**Hand-over after the customer visit: frame kit for a 5-inch FPV quadcopter**

The customer sells parts to freestyle pilots who want 5-inch performance without leaving the under-250 g class. He needs a bare frame kit. Owners add motors, boards, camera and battery.

- **Volume and cost:** 2,000 kits a year. Works cost up to €30 a kit, tooling share included.
- **Weight:** the owner's equipment weighs 193 g, battery included. The whole aircraft must stay below 250 g.
- **Size:** fits a 220 x 180 x 35 mm pouch, propellers off.
- **Propellers:** 127 mm, at least 5 mm between neighbouring discs, none touching the frame. Each rotor lifts up to 7 N.
- **Motors:** size 2004, four M2 screws on a 12 mm circle, shaft clip about 5 mm across.
- **Boards:** one flight board and one video transmitter, each up to 14 mm high, on 20 x 20 or 25.5 x 25.5 mm M2 patterns.
- **Camera:** DJI O4 Pro, 20 mm wide, 23.3 mm high, under 20 g, reaching up to 10 mm behind its side holes. 19 mm micro cameras must fit too. Each has one M2 hole a side, at least 2 mm deep. Pilots set the tilt by hand from 15 to 45 degrees up, and it must stay there in flight.
- **Battery and antenna:** a 15 mm strap holds the battery, which must not rest on anything sharp. The antenna has a 3.5 mm stem and should lean back, clear of the propellers.
- **Use:** outdoors, on wet grass and concrete. Crashes are routine and the nose often lands first. One broken corner must not cost the owner the frame; he should be able to repair it with hand tools.

The maker is a small machining and moulding shop. It has no carbon-fibre sheet, and it cannot print flexible plastics.

# The design

**Fifty-seven grams**

The weight limit comes first. 250 less 193 leaves 57 g for everything in the kit, screws included. The load in flight is 7 N upward at each motor. Crashes load the arm tips sideways and the nose from the front.

Flat sheet pieces suit this volume, because a router cuts them without a mould. Carbon laminate would be my choice for stiffness, but the shop has none. Aluminium sheet is about twice as dense as phenolic laminate. Glass-epoxy is stiffer than phenolic but about a third denser, which I estimate at 12 g more over the sheet pieces. I take phenolic laminate, which is also cheap. Its low stiffness is a real cost, and I return to it below.

**Where the propellers go**

A square layout is the obvious start. With 168 mm between motors both ways, the tips alone make it about 193 mm long, and the pouch allows 180. With 134 mm both ways, the discs reach within 3.5 mm of the centre line and sweep over the body. So I stretch it sideways: 168 mm across and 133.7 mm fore and aft. Neighbouring discs then clear each other by 133.7 - 127 = 6.7 mm, and by 41 mm across. The arms lie at 38.5 degrees to the cross axis, with the motors 107.4 mm from the centre.

One routed X with all four arms would need the fewest screws, but one broken arm would scrap it. I use four separate arms, clamped between two 2 mm plates. A third 2 mm plate stands above them on five standoffs and carries the battery.

Neither lower plate needs to run the full length. The bottom plate carries the nose deck and the middle plate the tail deck. This saves weight and also solves a height problem: the camera is 23.3 mm high, while the middle and top plates are 19 mm apart. With the middle plate stopped short of the nose, the gap there is 19 + 2 + 4 = 25 mm.

The 19 mm comes from the flight board. Two 1.6 mm nuts lie under it, which leaves 15.8 mm for a board of up to 14 mm.

**Four arms that lock each other**

The arm is 4 mm thick with a 6 mm shank. The worst section under thrust is at the M3 clamp screw, 32.6 mm from the centre. The moment is 7 x (107.4 - 32.6) = 523 N mm. About 12.6 mm³ of section modulus is left beside the hole, so the stress is 42 MPa, against roughly 120 MPa for the laminate.

Stiffness is worse. Over the 70 mm outside the plates, with a modulus of about 8 GPa, the arm bends 7 x 70³ / (3 x 8,000 x 32) = 3.1 mm at full thrust. A 5 mm arm would halve that but add about 4 g in all, and I have under 3 g to spare.

The second clamp screw is an M2 flight-board screw, so it costs no extra screw. It lies 1.6 mm off the arm's axis, which makes the root lopsided. Left and right arms would mean two parts to route and stock. The cost aim decides for one shape, chamfered on both faces, with two of the four turned over.

Two screws a short distance apart are a weak hold against a side blow. I let the roots spread into fingers that lie between the plates' windows. Two fingers butt on the arm across the frame. The third ends in a half lap on the arm ahead or behind. Play is 0.1 mm between roots, so the profile needs a finishing pass. The lap slants at 35 degrees, just less than the arm's 38.5, so a broken arm can be drawn straight out along its axis.

The two board patterns lie only 3.9 mm apart along the diagonal, and an M2 countersink is 4.2 mm wide. The seats merge, so an owner uses one pattern at a time.

**A camera that nods and stays put**

Two side plates carry the camera, and they also tie the nose deck to the top plate, so the nose needs no standoffs. They are 4 mm thick because M2 threads run into their edges. I mill them from 7075 aluminium.

Clamping the camera directly against the side plates would hold the tilt, but the pilot would need a key for every change. I put a silicone damper in each plate with an aluminium bush through it. The camera screw clamps the bush hard to the camera, so tightening it cannot crush the silicone. The damper rubs in its seat and holds the angle. A peg on the bush runs in a curved slot that stops the travel at 15 and 45 degrees.

At 10 g, a 20 g camera with its centre 10 mm from the pivot needs 0.02 N m. I estimate the friction at 0.09 to 0.14 N m, still to be tested.

The pivot is 51 mm ahead of the centre and 10 mm below the top plate's inner face. The tightest place is the top plate's front edge at 15 degrees: 8.7 sin 15 + 10 cos 15 = 11.91 mm, against a half height of 11.65, which leaves 0.26 mm. The deck ends in two prongs with the camera swinging between them, 0.3 mm clear on each side.

**Nose, tail and small parts**

The nose guard and antenna holder must give in a crash, so both are TPU. At 2,000 a year, injection moulding pays if the moulds stay simple, so I shape both for two-plate moulds without slides. The guard puts 1 mm of TPU under the deck and snaps on from the front. The holder grips the tail standoff, and its clip is open along one side so that the mould can form the bore.

The standoffs are 5 mm 6061 bar. Each M3 screw enters 6 mm, twice its diameter. The ten M3 screws are titanium, because steel ones would put the aircraft on the weight limit. The kit's screws through the laminate plates are bought countersunk ones, flush under the battery and on the belly. Aluminium is anodised and steel plated against wet grass; titanium needs neither.

Motor wires are taped along the arms. The camera cable runs aft under the flight board, and narrow slots take ties for a receiver.

**Building it and changing an arm**

The bottom plate lies on the bench with eight screws standing up. The two turned-over arms go on first, then the two that lap over them, then the middle plate, four standoffs and the nuts. The tail standoff and antenna holder follow, then the camera sides, nose guard and top plate. The owner fits his equipment before the top plate.

To change an arm, he unscrews its motor, takes out the arm's M3 screw and its board screw, holding the nuts with a 4 mm spanner, and slides the arm out.

**Against the brief**

- Below 250 g: not shown yet, as the sum leaves under 3 g in hand on an assumed density. With steel M3 screws it would be 57 + 193 = 250 g, on the limit. Steel ones weigh about 6 g, so titanium takes off 6 x (1 - 4.4 / 7.9) = 2.7 g and leaves 54.3 + 193 = 247 g, for a dearer set of screws. This takes the laminate at 1.35 g/cm³; at 1.4 its 25.5 cm³ would add 1.3 g. The supplier must confirm the density, and the first kits must be weighed.
- Pouch: met for the bare frame, at about 196 x 162 x 30 mm, antenna holder and nose guard included. With the owner's equipment on: not shown. Only 5 mm of height is left, so the buyer must say whether the battery comes off, and how long the antenna is.
- Propellers: met at rest, 6.7 mm between discs, and about 4 mm from disc to frame at the camera screw. What the bending arms take of this at full thrust is to be worked out, then tested.
- 7 N a rotor: met for a single pull, as even twice 42 MPa at the hole's edge stays under 120. Fatigue is still to be worked out. The 3.1 mm of bending may upset the flight controller; to be tested, and if it does, the arm must be thicker, and weight saved elsewhere to allow it.
- Motors and boards: met for motors, with a 12 mm hole circle and a 5.2 mm opening for the clip, and for the transmitter, with 19 mm over the tail deck. The flight board's 15.8 mm leaves 1.8 mm for the strap above it, whose thickness the buyer must give.
- Camera fit and range: met at rest for both widths on nominal sizes only, with 0.26 mm to spare, which tolerances and the soft dampers may use up. The top plate's inner front edge needs a bevel there. The screws also take the full 2 mm of thread, so a long one could bottom; the bush's flange should be slightly thicker. Both points, and holding in flight: to be tested.
- Strap: met, the slots are at least 17 mm long. Battery face: the heads are flush, and the top plate's rim, windows and strap slots all have a 0.3 mm chamfer on the battery side. Square window edges could cut a soft pack, and a cut pack can catch fire, so I accept the slightly longer routing. To be tested with a soft pack.
- Antenna: it leans back 45 degrees on the centre line, 84 - 63.5 = 20.5 mm from the discs. Grip to be tested.
- Repair with hand tools: met, as two screws free a broken arm from the frame.
- Crashes: this is the weakest point. A 100 N side blow at a tip gives 100 x 87 / 24 = 362 MPa in the shank, three times what the laminate takes. Arms will break often, though outside the plates, by my estimate. This stays open: they need a stronger laminate, and weight saved elsewhere to allow it. The camera plates reach about 5 mm ahead of the nose guard, so their screws must be calculated for nose landings, which are then to be tested.
- Wet grass: to be tested, since cut laminate edges take up some water and may need sealing.
- Cost: not costed, so the €30 isn't shown; a costing with the tooling share is due before release. Phenolic sheet, one arm shape, one camera plate for both sides and slide-free moulds serve it. The titanium screws work against it.

One more trade-off: the front pair of camera-plate screws lies under the nose guard, which must come off first.

design.py (build123d, millimetres) builds the pieces and their assembly, and ends with product, the parts list, where each made piece names the folder of its shop programs. Its other words: bodies: what moves as one, the first standing still; joins: how the copies of a body hold; joints: a tree, each at 0 in the pose drawn; holds_by: the pair that keeps a setting, or hand, or load; stops: copies that meet at the end of a range; order: each copy with the way it comes from, and how far; show: about six seconds of the product at work; hosted: borne by the machine named in part_of; part_of: the larger machine; yearly: how many are made in a year; spec: the ratings, loads, sizes and flows of such a product; tools: tool points with their payload.

FILE: design.py
"""Frame kit for a 5-inch freestyle quadcopter of under 250 g.

The frame lies on its back: the top plate is on the floor, the nose points to +y, and up in flight is -z.
"""

import math

from build123d import *


# Layout
MOTOR_SPAN, MOTOR_BASE = 168, 133.7
MOTOR_REACH = math.hypot(MOTOR_SPAN, MOTOR_BASE) / 2
ARM_ANGLE = math.degrees(math.atan2(MOTOR_BASE, MOTOR_SPAN))
PLATE_T, ARM_T = 2, 4
STANDOFF_L = 19
MIDDLE_Z = PLATE_T + STANDOFF_L
ARM_Z = MIDDLE_Z + PLATE_T
BOTTOM_Z = ARM_Z + ARM_T
HEIGHT = BOTTOM_Z + PLATE_T
EDGE_BREAK, LEAD_IN = 0.3, 0.3

# Hole patterns
M2, M3 = 2, 3
M2_PITCH, M3_PITCH = 0.4, 0.5
ARM_SCREW_REACH = 32.6
TAIL_Y = -65.5
BOARD_PATTERNS = (20, 25.5)  # flight board and video transmitter: the 20 x 20 and 25.5 x 25.5 M2 standards
STACK_PATTERN = BOARD_PATTERNS[0]  # the four stack screws and their nuts go in either pattern, never in both
TRANSMITTER_Y = -40.3
CHEEK_X = 12.8  # middle of each camera plate
FOOT_SCREW_YS = (37, 45.5)  # the front pair lies under the nose guard
HORN_SCREW_Y, HORN_END = 39, 42.3
MOTOR_CIRCLE = 12  # motor face: 4 x M2 on a 12 circle
M2_HOLE = 2.2  # ISO 273, fine
M3_HOLE = 3.1  # close, as it lines the arms up
M2_SINK, M3_SINK = 4.2, 6.2  # 90 degrees, for DIN 7991 heads

# Arm
SHANK_HALF = 3
PAD_HALF, PAD_WAIST = 6.6, 5.4
TIP_REACH = 16.8
SHAFT_CLEARANCE = 5.2
ROOT_PLAY, ROOT_INSET = 0.1, 0.25  # between neighbouring roots, each routed within 0.05; from a root to the plates' windows
LAP_ANGLE, LAP_DEPTH = 35, ARM_T / 2 + ROOT_PLAY  # the half lap that locks a front root to a rear one
WINDOW_R = 0.8  # the least inside radius, a little over the router bit's

# Camera: DJI O4 Pro, 20 wide and 23.3 high, or a 19 micro camera, on one M2 hole a side
CAMERA_W, CAMERA_PLAY = 20, 0.3
PIVOT_Y, PIVOT_Z = 51, 12  # at every tilt the O4 Pro clears both plates, with its back up to 10 behind the hole
TILT_LOW, TILT_SET, TILT_HIGH = 15, 30, 45
CAMERA_WAY = CAMERA_W / 2 + CAMERA_PLAY

# Body plates. An outline is a list of corners (x, y, radius) of the +x half.
BODY_HALF = 20.1
LOBE_REACH = 37.3
DECK_EDGE = 18.8  # the short end of the bottom and the middle plate
SHOULDER_Y = 24.8
NOSE_HALF, TAIL_HALF, LUG_HALF = 15.8, 13.3, 16.1
SPINE_HALF = 1.9
CENTRE_WINDOW, CENTRE_WINDOW_R = 12, 2.8
TIE_SLOT_Y, TIE_SLOT_L, TIE_SLOT_W = 9.9, 12, 2.3
SIDE_WINDOW_X, LONG_SLOT_Y = 10.4, 13.5  # their inner edges
NOTCH_X = 14.1
CATCH_Y, PRONG_HALF, PRONG_END, NOSE_BAR = 43.2, 16.4, 51, 45.9  # two prongs with square shoulders; the camera swings between them
NOSE_EDGE = [(PRONG_HALF, CATCH_Y, 0.4), (PRONG_HALF, 47.5, 2), (14.3, PRONG_END, 1.5), (CAMERA_WAY, PRONG_END, 1.5), (CAMERA_WAY, NOSE_BAR, WINDOW_R)]

# Camera plate
CHEEK_T = 4
CHEEK_FOOT, CHEEK_TOP = PIVOT_Z - BOTTOM_Z, PIVOT_Z - PLATE_T
FOOT_END = 3  # of the foot, beyond each of its screws
SEAT_D, RECESS_D, RECESS_DEPTH = 6.4, 8.8, 1
M2_TAP_DRILL, M2_THREAD_DEPTH, M2_DRILL_DEPTH = 1.6, 4.7, 5.4
TILT_SLOT_W = 2.6  # the bush's peg floats 0.3 clear of the metal

# Damper and pivot bush
FLANGE_D, DAMPER_L = 8, 6  # a camera 20 wide squeezes the inner flanges 10%, one 19 wide the outer flanges 25%
DAMPER_SQUEEZE, DAMPER_GRIP = 0.1, 0.6  # on diameter: it turns stiffly in its seat, and holds fast on the bush
BUSH_D, BUSH_L = 4, 7
BUSH_SHANK = CHEEK_X + DAMPER_L / 2 - CAMERA_W / 2
PEG_D, PEG_L, PEG_REACH, EAR_D = 2, 3.5, 7, 3.6

# Standoff
STANDOFF_D, KNURL_L = 5, 10  # the knurl about its middle is held while the screws are tightened
M3_TAP_DRILL, M3_THREAD_DEPTH, M3_MOUTH = 2.5, 7.5, 3.3

# Nose guard
GUARD_ROUND = 1.6
SKID_T, RIM_T, LIP_T = 1, 0.4, 1
GUARD_PLAY, HOOK_DEPTH, LIP_REACH = 0.05, 1.5, 1

# Antenna holder
SLEEVE_D, SLEEVE_BORE = 7.6, 4.6  # stretched over the standoff's knurl
YOKE_T = 2.5
TUBE_TIP_Y, TUBE_TIP_Z, TUBE_RAKE = -16.3, 1.3, 45  # from the standoff's end
TUBE_L, TUBE_D, TUBE_BORE = 17.3, 6.2, 3.3  # grips a 3.5 antenna stem
COLLAR_D, COLLAR_W, COLLAR_STARTS = 7.2, 3.4, (1.4, 5.8)  # a 2 mm cable tie lies between them
SLIT_W, SLIT_MOUTH, SLIT_OPEN = 0.7, 1.2, 4.2
SLIT_FLOOR = 0.6
DRAFT = 1  # the TPU fittings are moulded, as the shop prints no TPU

# Bought nuts, ISO 4032 M2
NUT_FLATS, NUT_H = 4, 1.6


def turned(x, y, angle):
    """The point (x, y) turned about the origin."""
    c, s = math.cos(math.radians(angle)), math.sin(math.radians(angle))
    return x * c - y * s, x * s + y * c


def on_arm(along, across, radius):
    """A corner given along and across the front arm on the +x side."""
    return *turned(along, across, ARM_ANGLE), radius


def flip_x(corners):
    return [(-x, y, r) for x, y, r in reversed(corners) if x]


def flip_y(corners):
    return [(x, -y, r) for x, y, r in reversed(corners) if y]


def square(pitch, y=0):
    """The four holes of a square pattern."""
    return [(sx * pitch / 2, y + sy * pitch / 2) for sx, sy in QUADRANTS]


def rounded(corners):
    """A flat face inside corners (x, y, radius)."""
    with BuildSketch() as sketch:
        Polygon(*[(x, y) for x, y, _ in corners], align=None)
        for x, y, radius in corners:
            if radius:
                fillet(sketch.vertices().sort_by_distance((x, y, 0))[0], radius)
    face = sketch.face()
    return face if face.normal_at().Z > 0 else -face


def symmetric(half):
    """The face of a half outline and its mirror image."""
    return rounded(half + flip_x(half))


def pairs(*windows):
    """Each window on both sides of the centre line."""
    return [rounded(side) for window in windows for side in (window, flip_x(window))]


QUADRANTS = ((1, 1), (-1, 1), (-1, -1), (1, -1))
ARM_SCREW_X, ARM_SCREW_Y = turned(ARM_SCREW_REACH, 0, ARM_ANGLE)
ARM_SCREWS = [(sx * ARM_SCREW_X, sy * ARM_SCREW_Y) for sx, sy in QUADRANTS]
TAIL_SCREW = (0, TAIL_Y)
POSTS = [*ARM_SCREWS, TAIL_SCREW]
STACK_SCREWS = square(STACK_PATTERN)
BOARD_HOLES = [hole for pitch in BOARD_PATTERNS for hole in square(pitch)]
TRANSMITTER_HOLES = [hole for pitch in BOARD_PATTERNS for hole in square(pitch, TRANSMITTER_Y)]
FOOT_SCREWS = [(side * CHEEK_X, y) for side in (1, -1) for y in FOOT_SCREW_YS]
HORN_SCREWS = [(side * CHEEK_X, HORN_SCREW_Y) for side in (1, -1)]
MOTOR_HOLES = [(MOTOR_REACH + x, y) for x, y in square(MOTOR_CIRCLE / math.sqrt(2))]
ROOT_HOLES = [(M3_HOLE, [(ARM_SCREW_REACH, 0)]), (M2_HOLE, [turned(pitch / 2, pitch / 2, -ARM_ANGLE) for pitch in BOARD_PATTERNS])]

# The corner of a plate over an arm, from the side rail round to the lobe's end
LOBE = [(BODY_HALF, 11.7, 4), on_arm(29.3, -3.3, 3), on_arm(32.3, -4.9, 4), on_arm(LOBE_REACH, -2.4, 1.2)]
TOP_LOBE = [(BODY_HALF, 10.4, 4), on_arm(32.3, -4.6, 4), on_arm(LOBE_REACH, -2.4, 1.2)]
SHOULDER = (27.9, SHOULDER_Y, 1.2)
SHORT_END = [on_arm(LOBE_REACH, 2.4, 1.2), on_arm(33.2, 4.3, 4), (16.7, DECK_EDGE, 4)]


FINGER_IN, FINGER_OUT = CENTRE_WINDOW / 2 + ROOT_INSET, SIDE_WINDOW_X - ROOT_INSET
LAP_L = (FINGER_OUT - FINGER_IN) / math.cos(math.radians(LAP_ANGLE))
# The middle of the lap's shoulder, in the arm's coordinates: +x points into the lap, +y along the shoulder
LAP_PLACE = Rot(Z=-ARM_ANGLE) * Pos(FINGER_OUT, ROOT_PLAY / 2) * Rot(Z=-90 - LAP_ANGLE) * Pos(Y=-LAP_L / 2)


def arm_root():
    """The root of the front arm on the +x side, whose fingers lie between the plates' windows. Two butt on the other front arm;
    the third ends in a slanted half lap on the rear arm. So the roots lock each other and back up the stack screws against a side blow,
    and an arm that is the wrong way up won't go in"""
    butt, tip, slot_r = ROOT_PLAY / 2, 0.4, TIE_SLOT_W / 2 + ROOT_INSET
    slot_end, low, high, front = TIE_SLOT_L / 2 + ROOT_INSET, TIE_SLOT_Y - slot_r, TIE_SLOT_Y + slot_r, LONG_SLOT_Y - ROOT_INSET
    tongue = LAP_L * math.sin(math.radians(LAP_ANGLE))
    side_finger = [on_arm(16, -SHANK_HALF, 4), (FINGER_OUT, 5.7, 1.4), (FINGER_OUT, butt, tip), (FINGER_IN, butt - tongue, tip), (FINGER_IN, FINGER_IN, 3)]
    front_fingers = [(butt, FINGER_IN, tip), (butt, low, tip), (slot_end, low, 1.3), (slot_end, high, 1.3), (butt, high, tip), (butt, front, tip), (8, front, 1.7)]
    return [*side_finger, *front_fingers, on_arm(20.5, 5.5, 4), on_arm(25, SHANK_HALF, 4)]


def arm_outline():
    """Along +x from the frame's centre."""
    pad = [(-8.7, SHANK_HALF, 4), (-4.8, PAD_HALF + 0.4, 2.2), (-1.8, PAD_WAIST, 3), (1.6, PAD_WAIST, 3), (4.4, PAD_HALF, 3), (TIP_REACH, 1.9, 2.4)]
    swell = [(-5, SHANK_HALF, 3), (0, SHANK_HALF + 1.2, 4), (3.5, SHANK_HALF, 3)]  # round the arm screw
    side = [(ARM_SCREW_REACH + x, y, r) for x, y, r in swell] + [(MOTOR_REACH + x, y, r) for x, y, r in pad]
    root = [(*turned(x, y, -ARM_ANGLE), r) for x, y, r in arm_root()]
    return rounded(root + side + flip_y(side))


def arm_windows():
    """The pear-shaped opening for the motor's shaft clip, and the two windows of the tip."""
    r = SHAFT_CLEARANCE / 2
    pear = [(-5.7, 1.15, 1.2), (-2.6, 1.8, 4), (-1.2, r, 2), (r, r, r - 0.1)]
    tip = [(4.9, 0.5, WINDOW_R), (13.1, 0.5, WINDOW_R), (13.1, 2, WINDOW_R), (6.9, 4.3, WINDOW_R)]
    return [rounded([(MOTOR_REACH + x, y, r) for x, y, r in window]) for window in (pear + flip_y(pear), tip, flip_y(tip))]


def centre_windows():
    """The openings that the bottom and the middle plate share."""
    side = [(SIDE_WINDOW_X, 5.5, 1.2), (17.1, 8.2, 2)]
    slot = [(7.9, LONG_SLOT_Y, 1.5), (10.9, 16.4, WINDOW_R)]
    with BuildSketch() as middle:
        RectangleRounded(CENTRE_WINDOW, CENTRE_WINDOW, CENTRE_WINDOW_R)
        with Locations((0, TIE_SLOT_Y), (0, -TIE_SLOT_Y)):
            SlotOverall(TIE_SLOT_L, TIE_SLOT_W)
    return [*middle.faces(), *pairs(side + flip_y(side)), symmetric(slot), symmetric(flip_y(slot))]


def bottom_outline():
    notch = [(NOSE_HALF, 39, 1.5), (NOTCH_X, 40.7, 1), (NOTCH_X, CATCH_Y, WINDOW_R)]
    return symmetric([*flip_y(LOBE + SHORT_END), *LOBE, SHOULDER, (NOSE_HALF, SHOULDER_Y, 7.5), *notch, *NOSE_EDGE])


def bottom_windows():
    rear = [(1.6, DECK_EDGE, 1), (14, DECK_EDGE, 1), (16, 20.4, WINDOW_R), (11, 26.3, WINDOW_R), (1.6, 22.1, 1)]
    front = [(2.1, 25.5, 1), (10.1, 28.8, 1), (10.1, 32.6, 1.5), (8, 34.9, 1.5), (8, 40.4, 1), (2.1, 34.4, 1)]
    return [*centre_windows(), *pairs(rear, front), symmetric([(0, 36.9, 1.2), (6.7, 43.8, WINDOW_R)])]


def middle_outline():
    tail = [(4.5, TAIL_Y - 4.5, 4.4), (4.8, -57.5, 7), (LUG_HALF, -57.5, 2.7), (LUG_HALF, -51.3, 2.5), (TAIL_HALF, -48.8, 2)]
    return symmetric([*tail, (TAIL_HALF, -32.5, 20), (17.2, -SHOULDER_Y, 5), *flip_y([*LOBE, SHOULDER]), *LOBE, *SHORT_END])


def middle_windows():
    front = [(SPINE_HALF, -18.5, 1), (SPINE_HALF, -30.7, 1.1), (12.8, -20.2, WINDOW_R), (12.8, -18.5, WINDOW_R)]
    half = [(SPINE_HALF, 6.7, 1), (5, 9.7, 1), (9.8, 5, 1)]
    middle = [(x, TRANSMITTER_Y + y, r) for x, y, r in half + flip_y(half)]
    rear = [(SPINE_HALF, -49.5, 1), (SPINE_HALF, -59.6, 1), (7.6, -54.7, 1)]
    return [*centre_windows(), *pairs(front, middle, rear)]


def top_outline():
    tail = [(4.4, TAIL_Y - 4.4, 4.3), (4.4, -61, 6), (9.9, -56, 4), (9.9, -50.4, 1.5), (13.8, -46.6, 3), (13.8, -SHOULDER_Y, 10)]
    horn = [(NOSE_HALF, SHOULDER_Y, 7.5), (NOSE_HALF, HORN_END, 2.5), (8.4, HORN_END, 1), (5.1, 39.2, 2)]
    return symmetric([*tail, *flip_y([*TOP_LOBE, SHOULDER]), *TOP_LOBE, SHOULDER, *horn])


def top_windows():
    r, spine, rail = WINDOW_R, 2.4, 8.3
    horn = [(4.2, 33.9, 1), (9.6, 28.5, 1), (12, 30.9, 1), (12, 36.6, 1), (6.9, 36.6, 1)]
    front_lobe = [(7.3, 21.9, 1), (14, 15.2, 1), (16.5, 17.7, 1), (16.5, 22.7, 1), (12.3, 26.9, 1.2)]
    front = [(spine, 11.5, r), (rail, 8, r), (rail, 16.7, r), (spine, 22.6, r)]
    strap = [(11.4, -14.5, r), (16.5, -9.4, 1), (16.5, 8.5, 1), (11.4, 13.6, r)]  # takes a 15 mm battery strap
    rear = [(spine, -23.2, r), (rail, -17.3, r), (rail, -11.5, r), (4.5, -11.5, 1.5), (spine, -14.3, 1.5)]
    rear_lobe = [(rail, -24.5, r), (11, -24.5, 1), (16.5, -19.5, 1), (16.5, -14.4, r), (rail, -22.6, r)]
    bay = [(SPINE_HALF, -38, 1), (10.5, -50.2, 1.2), (10.5, -34, 1.5), (6.2, -28, 1.5), (6.2, -25.8, r), (SPINE_HALF, -25.8, r)]
    kite = [(SPINE_HALF, -59.2, 1), (7.3, -55.2, 1), (7.3, -50, 1), (SPINE_HALF, -42.4, 1.1)]
    return [*pairs(horn, front_lobe, front, strap, rear, rear_lobe, bay, kite), symmetric([(5.5, -9, 1), (5.5, 3.1, 1), (0, 8.4, 1.2)])]


def make_arm():
    with BuildPart() as arm:
        extrude(arm_outline(), ARM_T / 2, both=True)
        chamfer([edge for face in arm.faces().filter_by(Axis.Z) for edge in face.edges()], EDGE_BREAK)
        extrude(arm_windows(), ARM_T, both=True, mode=Mode.SUBTRACT)
        top, floor = ARM_T / 2, ARM_T / 2 - LAP_DEPTH
        with BuildSketch(Plane(LAP_PLACE * Plane.XZ.location)):
            Polygon((-LEAD_IN, top), (0, top - LEAD_IN), (0, floor), (LAP_L, floor), (LAP_L, top), align=None)
        extrude(amount=LAP_L / 2 + LEAD_IN, both=True, mode=Mode.SUBTRACT)
        with Locations(MOTOR_HOLES):
            Hole(M2_HOLE / 2)
        for diameter, places in ROOT_HOLES:
            for x, y in places:
                with Locations(*[Plane((x, y, side * ARM_T / 2), z_dir=(0, 0, side)) for side in (1, -1)]):
                    CounterSinkHole(diameter / 2, diameter / 2 + LEAD_IN, ARM_T, 90)
    return arm.part


def routed_plate(outline, windows, sunk_m3, sunk_m2=(), led=(), plain_m2=(), eased=False):
    """A body plate with its chamfered, countersunk face on top. led: (diameter, places) of holes with a lead-in.
    eased: the windows get the rim's chamfer too."""
    seats = [(M3_HOLE, M3_SINK, sunk_m3), (M2_HOLE, M2_SINK, sunk_m2), *[(hole, hole + 2 * LEAD_IN, places) for hole, places in led]]
    with BuildPart() as plate:
        extrude(outline, PLATE_T)
        chamfer(plate.faces().sort_by(Axis.Z)[-1].edges(), EDGE_BREAK)
        extrude(windows, PLATE_T, mode=Mode.SUBTRACT)
        if eased:
            chamfer([edge for wire in plate.faces().sort_by(Axis.Z)[-1].inner_wires() for edge in wire.edges()], EDGE_BREAK)
        for hole, sink, places in seats:
            for x, y in places:
                with Locations((x, y, PLATE_T)):
                    CounterSinkHole(hole / 2, sink / 2, counter_sink_angle=90)
        if plain_m2:
            with Locations(plain_m2):
                Hole(M2_HOLE / 2)
    return plate.part


BOTTOM_HOLES = dict(sunk_m3=ARM_SCREWS, sunk_m2=BOARD_HOLES + FOOT_SCREWS)
MIDDLE_HOLES = dict(sunk_m3=[TAIL_SCREW], led=[(M2_HOLE, BOARD_HOLES), (M3_HOLE, ARM_SCREWS)], plain_m2=TRANSMITTER_HOLES)
TOP_HOLES = dict(sunk_m3=POSTS, sunk_m2=HORN_SCREWS)


def make_bottom_plate():
    return routed_plate(bottom_outline(), bottom_windows(), **BOTTOM_HOLES)


def make_middle_plate():
    return routed_plate(middle_outline(), middle_windows(), **MIDDLE_HOLES)


def make_top_plate():
    return routed_plate(top_outline(), top_windows(), **TOP_HOLES, eased=True)  # the battery lies on it


FOOT_TAPS = [y - PIVOT_Y for y in FOOT_SCREW_YS]
HORN_TAP = HORN_SCREW_Y - PIVOT_Y
CHEEK_WEB = CHEEK_T - 2 * RECESS_DEPTH


def cheek_outline():
    """A camera plate about the tilt axis: +x forward, +y up in flight"""
    heel, toe, horn = FOOT_TAPS[0] - FOOT_END, FOOT_TAPS[1] + FOOT_END, HORN_END - PIVOT_Y
    foot = [(heel, CHEEK_FOOT, 0.6), (toe, CHEEK_FOOT, 0.6), (toe, -11, 3)]
    brow = [(4.6, -4.6, 5), (7.4, 7, 3), (3.8, 11.5, 2.5), (horn + 3, 11.5, 1.5), (horn + 1.5, CHEEK_TOP, 1.6)]
    back = [(HORN_TAP - 2.5, CHEEK_TOP, 1), (HORN_TAP - 2.5, 3.5, 2), (-10.8, -0.5, 2.5), (-10.8, -4, 2.5), (heel, -9, 2)]
    return rounded(foot + brow + back)


def cheek_windows():
    """One in the brow and one in the foot, to save weight."""
    brow = [(-8.6, 3.2, 1.1), (-8.6, 6.4, 1.1), (-4.4, 9.4, 1.1), (2.8, 9.4, 1.1), (5.4, 5.8, 1.1), (-3, 5.8, 4)]
    foot = [(-11.7, -13, 1.1), (-11.7, -8, 1.1), (-7.8, -8, 1.1), (-7.8, -13, 1.1)]
    return [rounded(brow), rounded(foot)]


def tilt_slot():
    """Its ends meet the bush's peg at the lowest and the highest tilt."""
    short = math.degrees((TILT_SLOT_W - PEG_D) / 2 / PEG_REACH)
    with BuildSketch() as track:
        with BuildLine(mode=Mode.PRIVATE):
            way = CenterArc((0, 0), PEG_REACH, 180 + TILT_LOW + short, TILT_HIGH - TILT_LOW - 2 * short)
        SlotArc(way, TILT_SLOT_W)
    return track.face()


def make_camera_plate():
    """Both faces are alike, so one piece serves left and right."""
    with BuildPart() as plate:
        extrude(cheek_outline(), CHEEK_T / 2, both=True)
        chamfer([edge for face in plate.faces().filter_by(Axis.Z) for edge in face.edges()], EDGE_BREAK)
        extrude([*cheek_windows(), tilt_slot()], CHEEK_T, both=True, mode=Mode.SUBTRACT)
        with Locations(Plane.XY.offset(CHEEK_T / 2), (-Plane.XY).offset(CHEEK_T / 2)):
            CounterBoreHole(SEAT_D / 2, RECESS_D / 2, RECESS_DEPTH, CHEEK_T)
        chamfer(plate.edges().filter_by(GeomType.CIRCLE).filter_by(lambda edge: math.isclose(edge.radius, SEAT_D / 2)), LEAD_IN)
        mouths = [Plane((x, CHEEK_FOOT, 0), z_dir=(0, -1, 0)) for x in FOOT_TAPS] + [Plane((HORN_TAP, CHEEK_TOP, 0), z_dir=(0, 1, 0))]
        with Locations(*mouths):
            Hole(M2 / 2, M2_THREAD_DEPTH)
            Hole(M2_TAP_DRILL / 2, M2_DRILL_DEPTH)
    return plate.part


def make_damper():
    """A grommet that is buttoned into the camera plate. The pivot bush swells it in its seat, where its friction keeps the tilt"""
    bore, waist, rim = (BUSH_D - DAMPER_GRIP) / 2, (SEAT_D + DAMPER_SQUEEZE) / 2, FLANGE_D / 2
    web, end = CHEEK_WEB / 2, DAMPER_L / 2
    half = [(waist, web), (rim, web), (rim, end - 2 * LEAD_IN), (rim - 2 * LEAD_IN, end), (bore + LEAD_IN, end), (bore, end - LEAD_IN)]
    with BuildPart() as damper:
        with BuildSketch(Plane.XZ):
            Polygon(*half, *[(r, -z) for r, z in reversed(half)], align=None)
        revolve(axis=Axis.Z)
    return damper.part


def bush_flange():
    """Round the camera screw, with an ear for the peg behind it."""
    big, small = FLANGE_D / 2, EAR_D / 2
    tangent = 90 + math.degrees(math.asin((big - small) / PEG_REACH))
    (ax, ay), (bx, by) = turned(big, 0, tangent), turned(small, 0, tangent)
    bx -= PEG_REACH
    with BuildSketch() as flange:
        with BuildLine():
            ThreePointArc((ax, -ay), (big, 0), (ax, ay))
            Line((ax, ay), (bx, by))
            ThreePointArc((bx, by), (-PEG_REACH - small, 0), (bx, -by))
            Line((bx, -by), (ax, -ay))
        make_face()
    return flange.face()


def make_pivot_bush():
    """The camera screw clamps it hard to the camera's side, at z = BUSH_SHANK, and leaves the silicone unharmed.
    It turns with the camera, whose lens looks along +x, and its peg ends the travel"""
    with BuildPart() as bush:
        extrude(bush_flange(), BUSH_L - BUSH_SHANK, dir=(0, 0, -1))
        Cylinder(BUSH_D / 2, BUSH_SHANK, align=(Align.CENTER, Align.CENTER, Align.MIN))
        chamfer(bush.edges().sort_by(Axis.Z)[-1], LEAD_IN)
        with Locations((-PEG_REACH, 0)):
            Cylinder(PEG_D / 2, PEG_L, align=(Align.CENTER, Align.CENTER, Align.MIN))
        chamfer(bush.edges().filter_by_position(Axis.Z, PEG_L - 0.1, PEG_L + 0.1).filter_by(GeomType.CIRCLE), LEAD_IN)
        with Locations((-Plane.XY).offset(BUSH_L - BUSH_SHANK)):
            CounterSinkHole(M2_HOLE / 2, M2_HOLE / 2 + LEAD_IN, BUSH_L, 90)
    return bush.part


def make_standoff():
    with BuildPart() as post:
        Cylinder(STANDOFF_D / 2, STANDOFF_L, align=(Align.CENTER, Align.CENTER, Align.MIN))
        chamfer(post.edges().filter_by(GeomType.CIRCLE), EDGE_BREAK)
        Hole(M3_TAP_DRILL / 2)
        with Locations(Plane.XY.offset(STANDOFF_L), -Plane.XY):
            CounterSinkHole(M3 / 2, M3_MOUTH / 2, M3_THREAD_DEPTH, 90)
    return post.part


def guard_body():
    """The guard before it is hollowed, widest at its lips; z = 0 is the deck's outer face."""
    plan = [(16.6, 37, 0), (16.8, 41.6, 2), (18, 43.3, 2), (18, 47.8, 3), (15.3, 52.7, 2), (11.1, 52.7, 2.5), (7.6, 49.4, 2.5)]
    rear = [(20, 35, 0), (20, 40.4, 0), (15.7, 40.4, 0.3), (15.3, 41.6, 0.4), (14.2, 41.3, 1), (5.2, 43.8, 3)]
    base, height = Plane.XY.offset(-PLATE_T - LIP_T), LIP_T + PLATE_T + SKID_T
    with BuildPart() as body:
        extrude(base * symmetric(plan), height)
        draft(body.faces().sort_by(Axis.Z)[1:-1], base, DRAFT)
        crown = body.faces().sort_by(Axis.Z)[-1]
        fillet(crown.edges().sort_by(Axis.Y)[1:], GUARD_ROUND)
        extrude(base * symmetric(rear), height, taper=-DRAFT, mode=Mode.SUBTRACT)
    return body.part


def make_nose_guard():
    """Slides over the nose deck, with lips under its two prongs. Two square hooks snap behind their shoulders; pulling the tails apart frees them."""
    hook, lip = PRONG_HALF - HOOK_DEPTH, PRONG_HALF - LIP_REACH
    pocket = [(15.5, 35, 0), (15.5, 41.4, 0), (hook, 42.5, 0), (hook, CATCH_Y, 0), *NOSE_EDGE]
    lips = [(lip, 35, 0), (lip, 48.4, 1), (14.4, PRONG_END - LIP_REACH, 1)]  # their inner edge, clear of the camera plates
    with BuildPart() as guard:
        add(guard_body())
        with BuildSketch():
            add(symmetric(pocket))
            offset(amount=GUARD_PLAY)
        extrude(amount=-PLATE_T, mode=Mode.SUBTRACT)
        extrude(Pos(Z=-PLATE_T) * symmetric(lips), -LIP_T, mode=Mode.SUBTRACT)
        with BuildSketch(Plane.XY.offset(-RIM_T)), Locations((0, PIVOT_Y)):
            Rectangle(2 * (CAMERA_WAY + CAMERA_PLAY), CAMERA_W)
        extrude(amount=-PLATE_T - LIP_T, mode=Mode.SUBTRACT)
    return guard.part


TUBE_PLANE = Plane((0, TUBE_TIP_Y, TUBE_TIP_Z), x_dir=(-1, 0, 0), z_dir=(0, *turned(1, 0, TUBE_RAKE)))
_, TUBE_ROOT_Y, YOKE_TOP = TUBE_PLANE.from_local_coords((0, 0, TUBE_L))


def drafted_post(diameter, angle):
    """As long as a standoff. It has that diameter at the yoke's top, and narrows from there to both ends."""
    slope = math.tan(math.radians(angle))
    with BuildPart() as post:
        with BuildSketch(Plane.XZ):
            Polygon((0, 0), *[(diameter / 2 - slope * abs(z - YOKE_TOP), z) for z in (0, YOKE_TOP, STANDOFF_L)], (0, STANDOFF_L), align=None)
        revolve(axis=Axis.Z)
    return post.part


def antenna_tube():
    """The raked tube before its bore, with two round collars."""
    r = TUBE_D / 2
    with BuildPart() as tube:
        with BuildSketch(Plane(TUBE_PLANE.origin, x_dir=TUBE_PLANE.x_dir, z_dir=-TUBE_PLANE.y_dir)):
            Rectangle(r, TUBE_L, align=Align.MIN)
            for start in COLLAR_STARTS:
                with BuildLine():
                    ThreePointArc((r, start), (COLLAR_D / 2, start + COLLAR_W / 2), (r, start + COLLAR_W))
                    Line((r, start + COLLAR_W), (r, start))
                make_face()
        revolve(axis=Axis(TUBE_PLANE.origin, TUBE_PLANE.z_dir))
    return tube.part


def make_antenna_holder():
    """A sleeve on the tail standoff, a yoke and a split clip. The antenna's stem is pressed into the clip and tied between its collars."""
    yoke = [(2.7, -9.5, 0), (5.8, 0.4, 0.8), (2.6, 3.8, 2)]
    spine = [(TUBE_TIP_Y, TUBE_TIP_Z), (TUBE_ROOT_Y, YOKE_TOP), (SLEEVE_D, YOKE_TOP)]
    r, flare = TUBE_BORE / 2, COLLAR_D * math.tan(math.radians(2 * DRAFT))
    channel = [(r + flare, -COLLAR_D, 0), (r, 0, 0)]  # the bore is open along its far side
    slit = [(SLIT_W / 2, r + SLIT_FLOOR, 0), (SLIT_MOUTH / 2, COLLAR_D / 2 + 0.1, 0)]
    with BuildPart() as holder:
        extrude(symmetric(yoke), STANDOFF_L)
        with BuildSketch(Plane.YZ):
            Polygon(*[(y, z - YOKE_T) for y, z in spine], *reversed(spine), align=None)
        extrude(amount=SLEEVE_D, both=True, mode=Mode.INTERSECT)
        add(antenna_tube())
        with BuildSketch(TUBE_PLANE):
            Circle(r)
            add([symmetric(channel), symmetric(slit)])
        extrude(amount=TUBE_L + r, mode=Mode.SUBTRACT)
        with BuildSketch(), Locations((0, TUBE_PLANE.from_local_coords((0, TUBE_D / 2, 0)).Y)):
            Rectangle(SLIT_W, 2 * SLIT_OPEN)
        extrude(amount=STANDOFF_L, taper=-DRAFT / 2, mode=Mode.SUBTRACT)
        add(drafted_post(SLEEVE_D, DRAFT))
        add(drafted_post(SLEEVE_BORE, -DRAFT / 2), mode=Mode.SUBTRACT)
    return holder.part


# Bought screws: thread, pitch, head diameter, head height, key, socket depth. DIN 7991 allows heads up to 0.1 higher.
SUNK_M3, SUNK_M2, BUTTON_M2 = (M3, M3_PITCH, 6, 1.6, 2, 1.2), (M2, M2_PITCH, 4, 1.1, 1.3, 0.8), (M2, M2_PITCH, 3.5, 1.3, 1.3, 0.9)
# The stack screws clamp the arms' roots and stand out to carry the flight board. The camera screws reach 2 into a camera of either width, which holds them.
ARM_SCREW_L, DECK_SCREW_L, STACK_SCREW_L, NOSE_SCREW_L, CAMERA_SCREW_L = 14, 8, 20, 6, 9


def countersunk_screw(size, length):
    d, pitch, head, height, key, socket = size
    with BuildPart() as screw:
        with BuildSketch(Plane.XZ):
            rim = height - (head - d) / 2
            Polygon((0, 0), (0, -length), (d / 2 - pitch / 2, -length), (d / 2, pitch / 2 - length), (d / 2, -height), (head / 2, -rim), (head / 2, 0), align=None)
        revolve(axis=Axis.Z)
        with BuildSketch():
            RegularPolygon(key / 2, 6, major_radius=False)
        extrude(amount=-socket, mode=Mode.SUBTRACT)
    return screw.part


def make_arm_screw():
    return countersunk_screw(SUNK_M3, ARM_SCREW_L)


def make_deck_screw():
    return countersunk_screw(SUNK_M3, DECK_SCREW_L)


def make_stack_screw():
    return countersunk_screw(SUNK_M2, STACK_SCREW_L)


def make_nose_screw():
    return countersunk_screw(SUNK_M2, NOSE_SCREW_L)


def make_camera_screw():
    d, pitch, head, height, key, socket = BUTTON_M2
    with BuildPart() as screw:
        Cylinder(head / 2, height, align=(Align.CENTER, Align.CENTER, Align.MIN))
        fillet(screw.edges().sort_by(Axis.Z)[-1], socket)
        Cylinder(d / 2, CAMERA_SCREW_L, align=(Align.CENTER, Align.CENTER, Align.MAX))
        chamfer(screw.edges().sort_by(Axis.Z)[0], pitch / 2)
        with BuildSketch(Plane.XY.offset(height)):
            RegularPolygon(key / 2, 6, major_radius=False)
        extrude(amount=-socket, mode=Mode.SUBTRACT)
    return screw.part


def hexagon_nut():
    with BuildPart() as nut:
        with BuildSketch():
            RegularPolygon(NUT_FLATS / 2, 6, major_radius=False)
        extrude(amount=NUT_H)
        Hole(M2 / 2)
    return nut.part


def make_root_nut():
    """Steel: draws the two lower plates tight on an arm's root"""
    return hexagon_nut()


def make_stack_nut():
    """Nylon: locks the root nut, and keeps the flight board off it"""
    return hexagon_nut()


OVER = Rot(Y=180)
ARM_PLACES = [Pos(Z=ARM_Z + ARM_T / 2) * Rot(Z=angle) * Rot(X=flip) for angle, flip in ((ARM_ANGLE, 0), (180 - ARM_ANGLE, 180), (180 + ARM_ANGLE, 0), (-ARM_ANGLE, 180))]
CHEEK_PLACES = [Plane((side * CHEEK_X, PIVOT_Y, PIVOT_Z), x_dir=(0, 1, 0), z_dir=(-1, 0, 0)).location for side in (1, -1)]
BUSH_PLACES = [Plane((side * (CHEEK_X + DAMPER_L / 2), PIVOT_Y, PIVOT_Z), x_dir=(0, *turned(1, 0, -TILT_SET)), z_dir=(-side, 0, 0)).location for side in (1, -1)]

if __name__ == "__main__":
    arm, standoff, camera_plate, damper, bush = make_arm(), make_standoff(), make_camera_plate(), make_damper(), make_pivot_bush()
    arm_screw, deck_screw, stack_screw, nose_screw = make_arm_screw(), make_deck_screw(), make_stack_screw(), make_nose_screw()
    camera_screw, root_nut, stack_nut = make_camera_screw(), make_root_nut(), make_stack_nut()
    assembly = Compound(children=[
        Pos(Z=MIDDLE_Z) * make_middle_plate(),  # Middle plate-1
        Pos(Z=BOTTOM_Z) * make_bottom_plate(),  # Bottom plate-1
        Pos(Z=PLATE_T) * OVER * make_top_plate(),  # Top plate-1
        *[place * arm for place in ARM_PLACES],  # Arm
        *[Pos(x, y, PLATE_T) * standoff for x, y in POSTS],  # Standoff
        *[place * camera_plate for place in CHEEK_PLACES],  # Camera plate
        *[place * damper for place in CHEEK_PLACES],  # Damper
        *[place * bush for place in BUSH_PLACES],  # Pivot bush
        Pos(Z=HEIGHT) * make_nose_guard(),  # Nose guard-1
        Pos(*TAIL_SCREW, PLATE_T) * make_antenna_holder(),  # Antenna holder-1
        *[Pos(x, y, HEIGHT) * arm_screw for x, y in ARM_SCREWS],  # Arm screw
        *[Pos(x, y, 0) * OVER * deck_screw for x, y in POSTS],  # Deck screw
        Pos(*TAIL_SCREW, ARM_Z) * deck_screw,  # Deck screw-6
        *[Pos(x, y, HEIGHT) * stack_screw for x, y in STACK_SCREWS],  # Stack screw
        *[Pos(x, y, HEIGHT) * nose_screw for x, y in FOOT_SCREWS],  # Nose screw
        *[Pos(x, y, 0) * OVER * nose_screw for x, y in HORN_SCREWS],  # Nose screw
        *[place * Pos(Z=BUSH_SHANK - BUSH_L) * OVER * camera_screw for place in BUSH_PLACES],  # Camera screw
        *[Pos(x, y, MIDDLE_Z) * OVER * root_nut for x, y in STACK_SCREWS],  # Root nut
        *[Pos(x, y, MIDDLE_Z - NUT_H) * OVER * stack_nut for x, y in STACK_SCREWS],  # Stack nut
    ])


def copies(piece, first, last):
    return [f"{piece}-{n}" for n in range(first, last + 1)]


def thread(male, size, start, end):
    return [{"male": male, "d": size[0], "pitch": size[1], "from": [0, 0, start], "to": [0, 0, end]}]


def sunk_screw(size, length, finish, material="steel", grade="class 12.9"):
    name = f"countersunk socket screw DIN 7991 M{size[0]}x{length}, {grade}, with threadlocker"
    return {"bought": name, "material": material, "finish": finish, "threads": thread(True, size, -size[3], -length)}


def step(names, way, travel):
    return {"put": names, "from": way, "travel": travel}


def camera_side(n, side):
    """A camera plate with its damper, bush and screw, built aside."""
    return {"group": f"camera side {n}", "steps": [
        {"put": [f"Camera plate-{n}"]},
        step([f"Damper-{n}"], [side, 0, 0], 6),
        step([f"Pivot bush-{n}"], [side, 0, 0], 8),
        step([f"Camera screw-{n}"], [side, 0, 0], 10)]}


UP, DOWN = [0, 0, 1], [0, 0, -1]
CARBON = {"material": "phenolic laminate", "finish": "#4a4a49 plastic"}
GUNMETAL, BLACK_NICKEL = "#706c67 titanium", "#4f4d4a nickel steel"
THRUST = 7  # newtons of one 2004 motor at full throttle, an estimate

product = {
    "name": "Sub-250 g 5-inch FPV quadcopter frame",
    "yearly": 2000,
    "part_of": "FPV quadcopter",
    "pieces": {
        "Arm": {"folder": "arm", **CARBON},
        "Bottom plate": {"folder": "bottom_plate", **CARBON},
        "Middle plate": {"folder": "middle_plate", **CARBON},
        "Top plate": {"folder": "top_plate", **CARBON},
        "Camera plate": {"folder": "camera_plate", "material": "aluminium 7075-T6", "finish": "black anodised aluminium"},
        "Standoff": {"folder": "standoff", "material": "aluminium 6061-T6", "finish": "black anodised aluminium"},
        "Damper": {"folder": "damper", "material": "silicone", "finish": "black rubber"},
        "Pivot bush": {"folder": "pivot_bush", "material": "aluminium 6061-T6", "finish": "black anodised aluminium"},
        "Nose guard": {"folder": "nose_guard", "material": "TPU", "finish": "black plastic"},
        "Antenna holder": {"folder": "antenna_holder", "material": "TPU", "finish": "black plastic"},
        "Arm screw": sunk_screw(SUNK_M3, ARM_SCREW_L, GUNMETAL, "titanium", "titanium grade 5"),
        "Deck screw": sunk_screw(SUNK_M3, DECK_SCREW_L, GUNMETAL, "titanium", "titanium grade 5"),
        "Stack screw": sunk_screw(SUNK_M2, STACK_SCREW_L, BLACK_NICKEL),
        "Nose screw": sunk_screw(SUNK_M2, NOSE_SCREW_L, BLACK_NICKEL),
        "Camera screw": {"bought": f"button head socket screw M2x{CAMERA_SCREW_L}, class 12.9, with threadlocker", "material": "steel", "finish": BLACK_NICKEL,
                         "threads": thread(True, BUTTON_M2, 0, -CAMERA_SCREW_L), "hosted": True},  # goes into the owner's camera
        "Root nut": {"bought": "ISO4032 M2", "finish": "zinc steel"},
        "Stack nut": {"bought": "nylon hexagon nut M2", "material": "PA6", "finish": "black plastic", "threads": thread(False, SUNK_M2, 0, NUT_H)},
    },
    "bodies": {
        "frame": ["Middle plate-1"],
        "left camera mount": ["Damper-1", "Pivot bush-1", "Camera screw-1"],
        "right camera mount": ["Damper-2", "Pivot bush-2", "Camera screw-2"],
    },
    "joins": [
        *[[f"Pivot bush-{n}", f"Damper-{n}", "press"] for n in (1, 2)],
        ["Antenna holder-1", "Standoff-5", "press"],
        ["Nose guard-1", "Bottom plate-1", "snap"],
    ],
    # The kit is sold without motors, boards and wiring: its pads only locate the four rotor axes, and it has no drives or cables.
    # The tilt is one axis once the owner's camera ties both mounts together; listed as two hinges
    "joints": [
        {"name": f"camera tilt {hand}", "type": "hinge", "on": "frame", "moves": f"{hand} camera mount", "at": [side * CHEEK_X, PIVOT_Y, PIVOT_Z],
         "axis": [-1, 0, 0], "range": [TILT_LOW - TILT_SET, TILT_HIGH - TILT_SET], "holds_by": [f"Damper-{n}", f"Camera plate-{n}"]}
        for n, hand, side in ((1, "left", 1), (2, "right", -1))],
    "stops": [
        {"joint": f"camera tilt {hand}", "at": end - TILT_SET, "between": [f"Pivot bush-{n}", f"Camera plate-{n}"]}
        for n, hand in ((1, "left"), (2, "right")) for end in (TILT_LOW, TILT_HIGH)],
    # The bottom plate lies on the bench with its eight screws standing up: they pilot the arms and the middle plate.
    "order": [
        {"put": ["Bottom plate-1"]},
        step(copies("Arm screw", 1, 4), UP, 16),
        step(copies("Stack screw", 1, 4), UP, 22),
        step(["Arm-2", "Arm-4"], DOWN, 20),
        step(["Arm-1", "Arm-3"], DOWN, 20),
        step(["Middle plate-1"], DOWN, 16),
        step(copies("Standoff", 1, 4), DOWN, 8),
        step(copies("Root nut", 1, 4), DOWN, 14),
        step(copies("Stack nut", 1, 4), DOWN, 13),
        step(["Deck screw-6"], UP, 10),
        step(["Standoff-5"], DOWN, 8),
        step(["Antenna holder-1"], DOWN, 21),
        camera_side(1, 1),
        step(["@camera side 1"], DOWN, 27),
        camera_side(2, -1),
        step(["@camera side 2"], DOWN, 27),
        step(copies("Nose screw", 1, 4), UP, 8),
        step(["Nose guard-1"], [0, 1, 0], 20),
        step(["Top plate-1"], DOWN, 6),
        step([*copies("Deck screw", 1, 5), *copies("Nose screw", 5, 6)], DOWN, 10),
    ],
    "show": [{"move": {f"camera tilt {hand}": tilt - TILT_SET for hand in ("left", "right")}, "seconds": 2} for tilt in (TILT_HIGH, TILT_LOW, TILT_SET)],
    "tools": [{"on": "Top plate-1", "at": [0, 0, 0], "payload_kg": 0.193}],  # motors, boards, camera and battery, all put at the battery's place
    "spec": {"grams": 54.3, "size": [None, None, HEIGHT + SKID_T],
             "mates": [["Arm-1", f"PCD {MOTOR_CIRCLE}"], *[["Middle plate-1", f"holes {pitch}"] for pitch in BOARD_PATTERNS]],
             "loads": [{"on": f"Arm-{n}", "newtons": THRUST, "way": DOWN, "at": [sx * MOTOR_SPAN / 2, sy * MOTOR_BASE / 2, ARM_Z]}
                       for n, (sx, sy) in enumerate(QUADRANTS, 1)]},
}
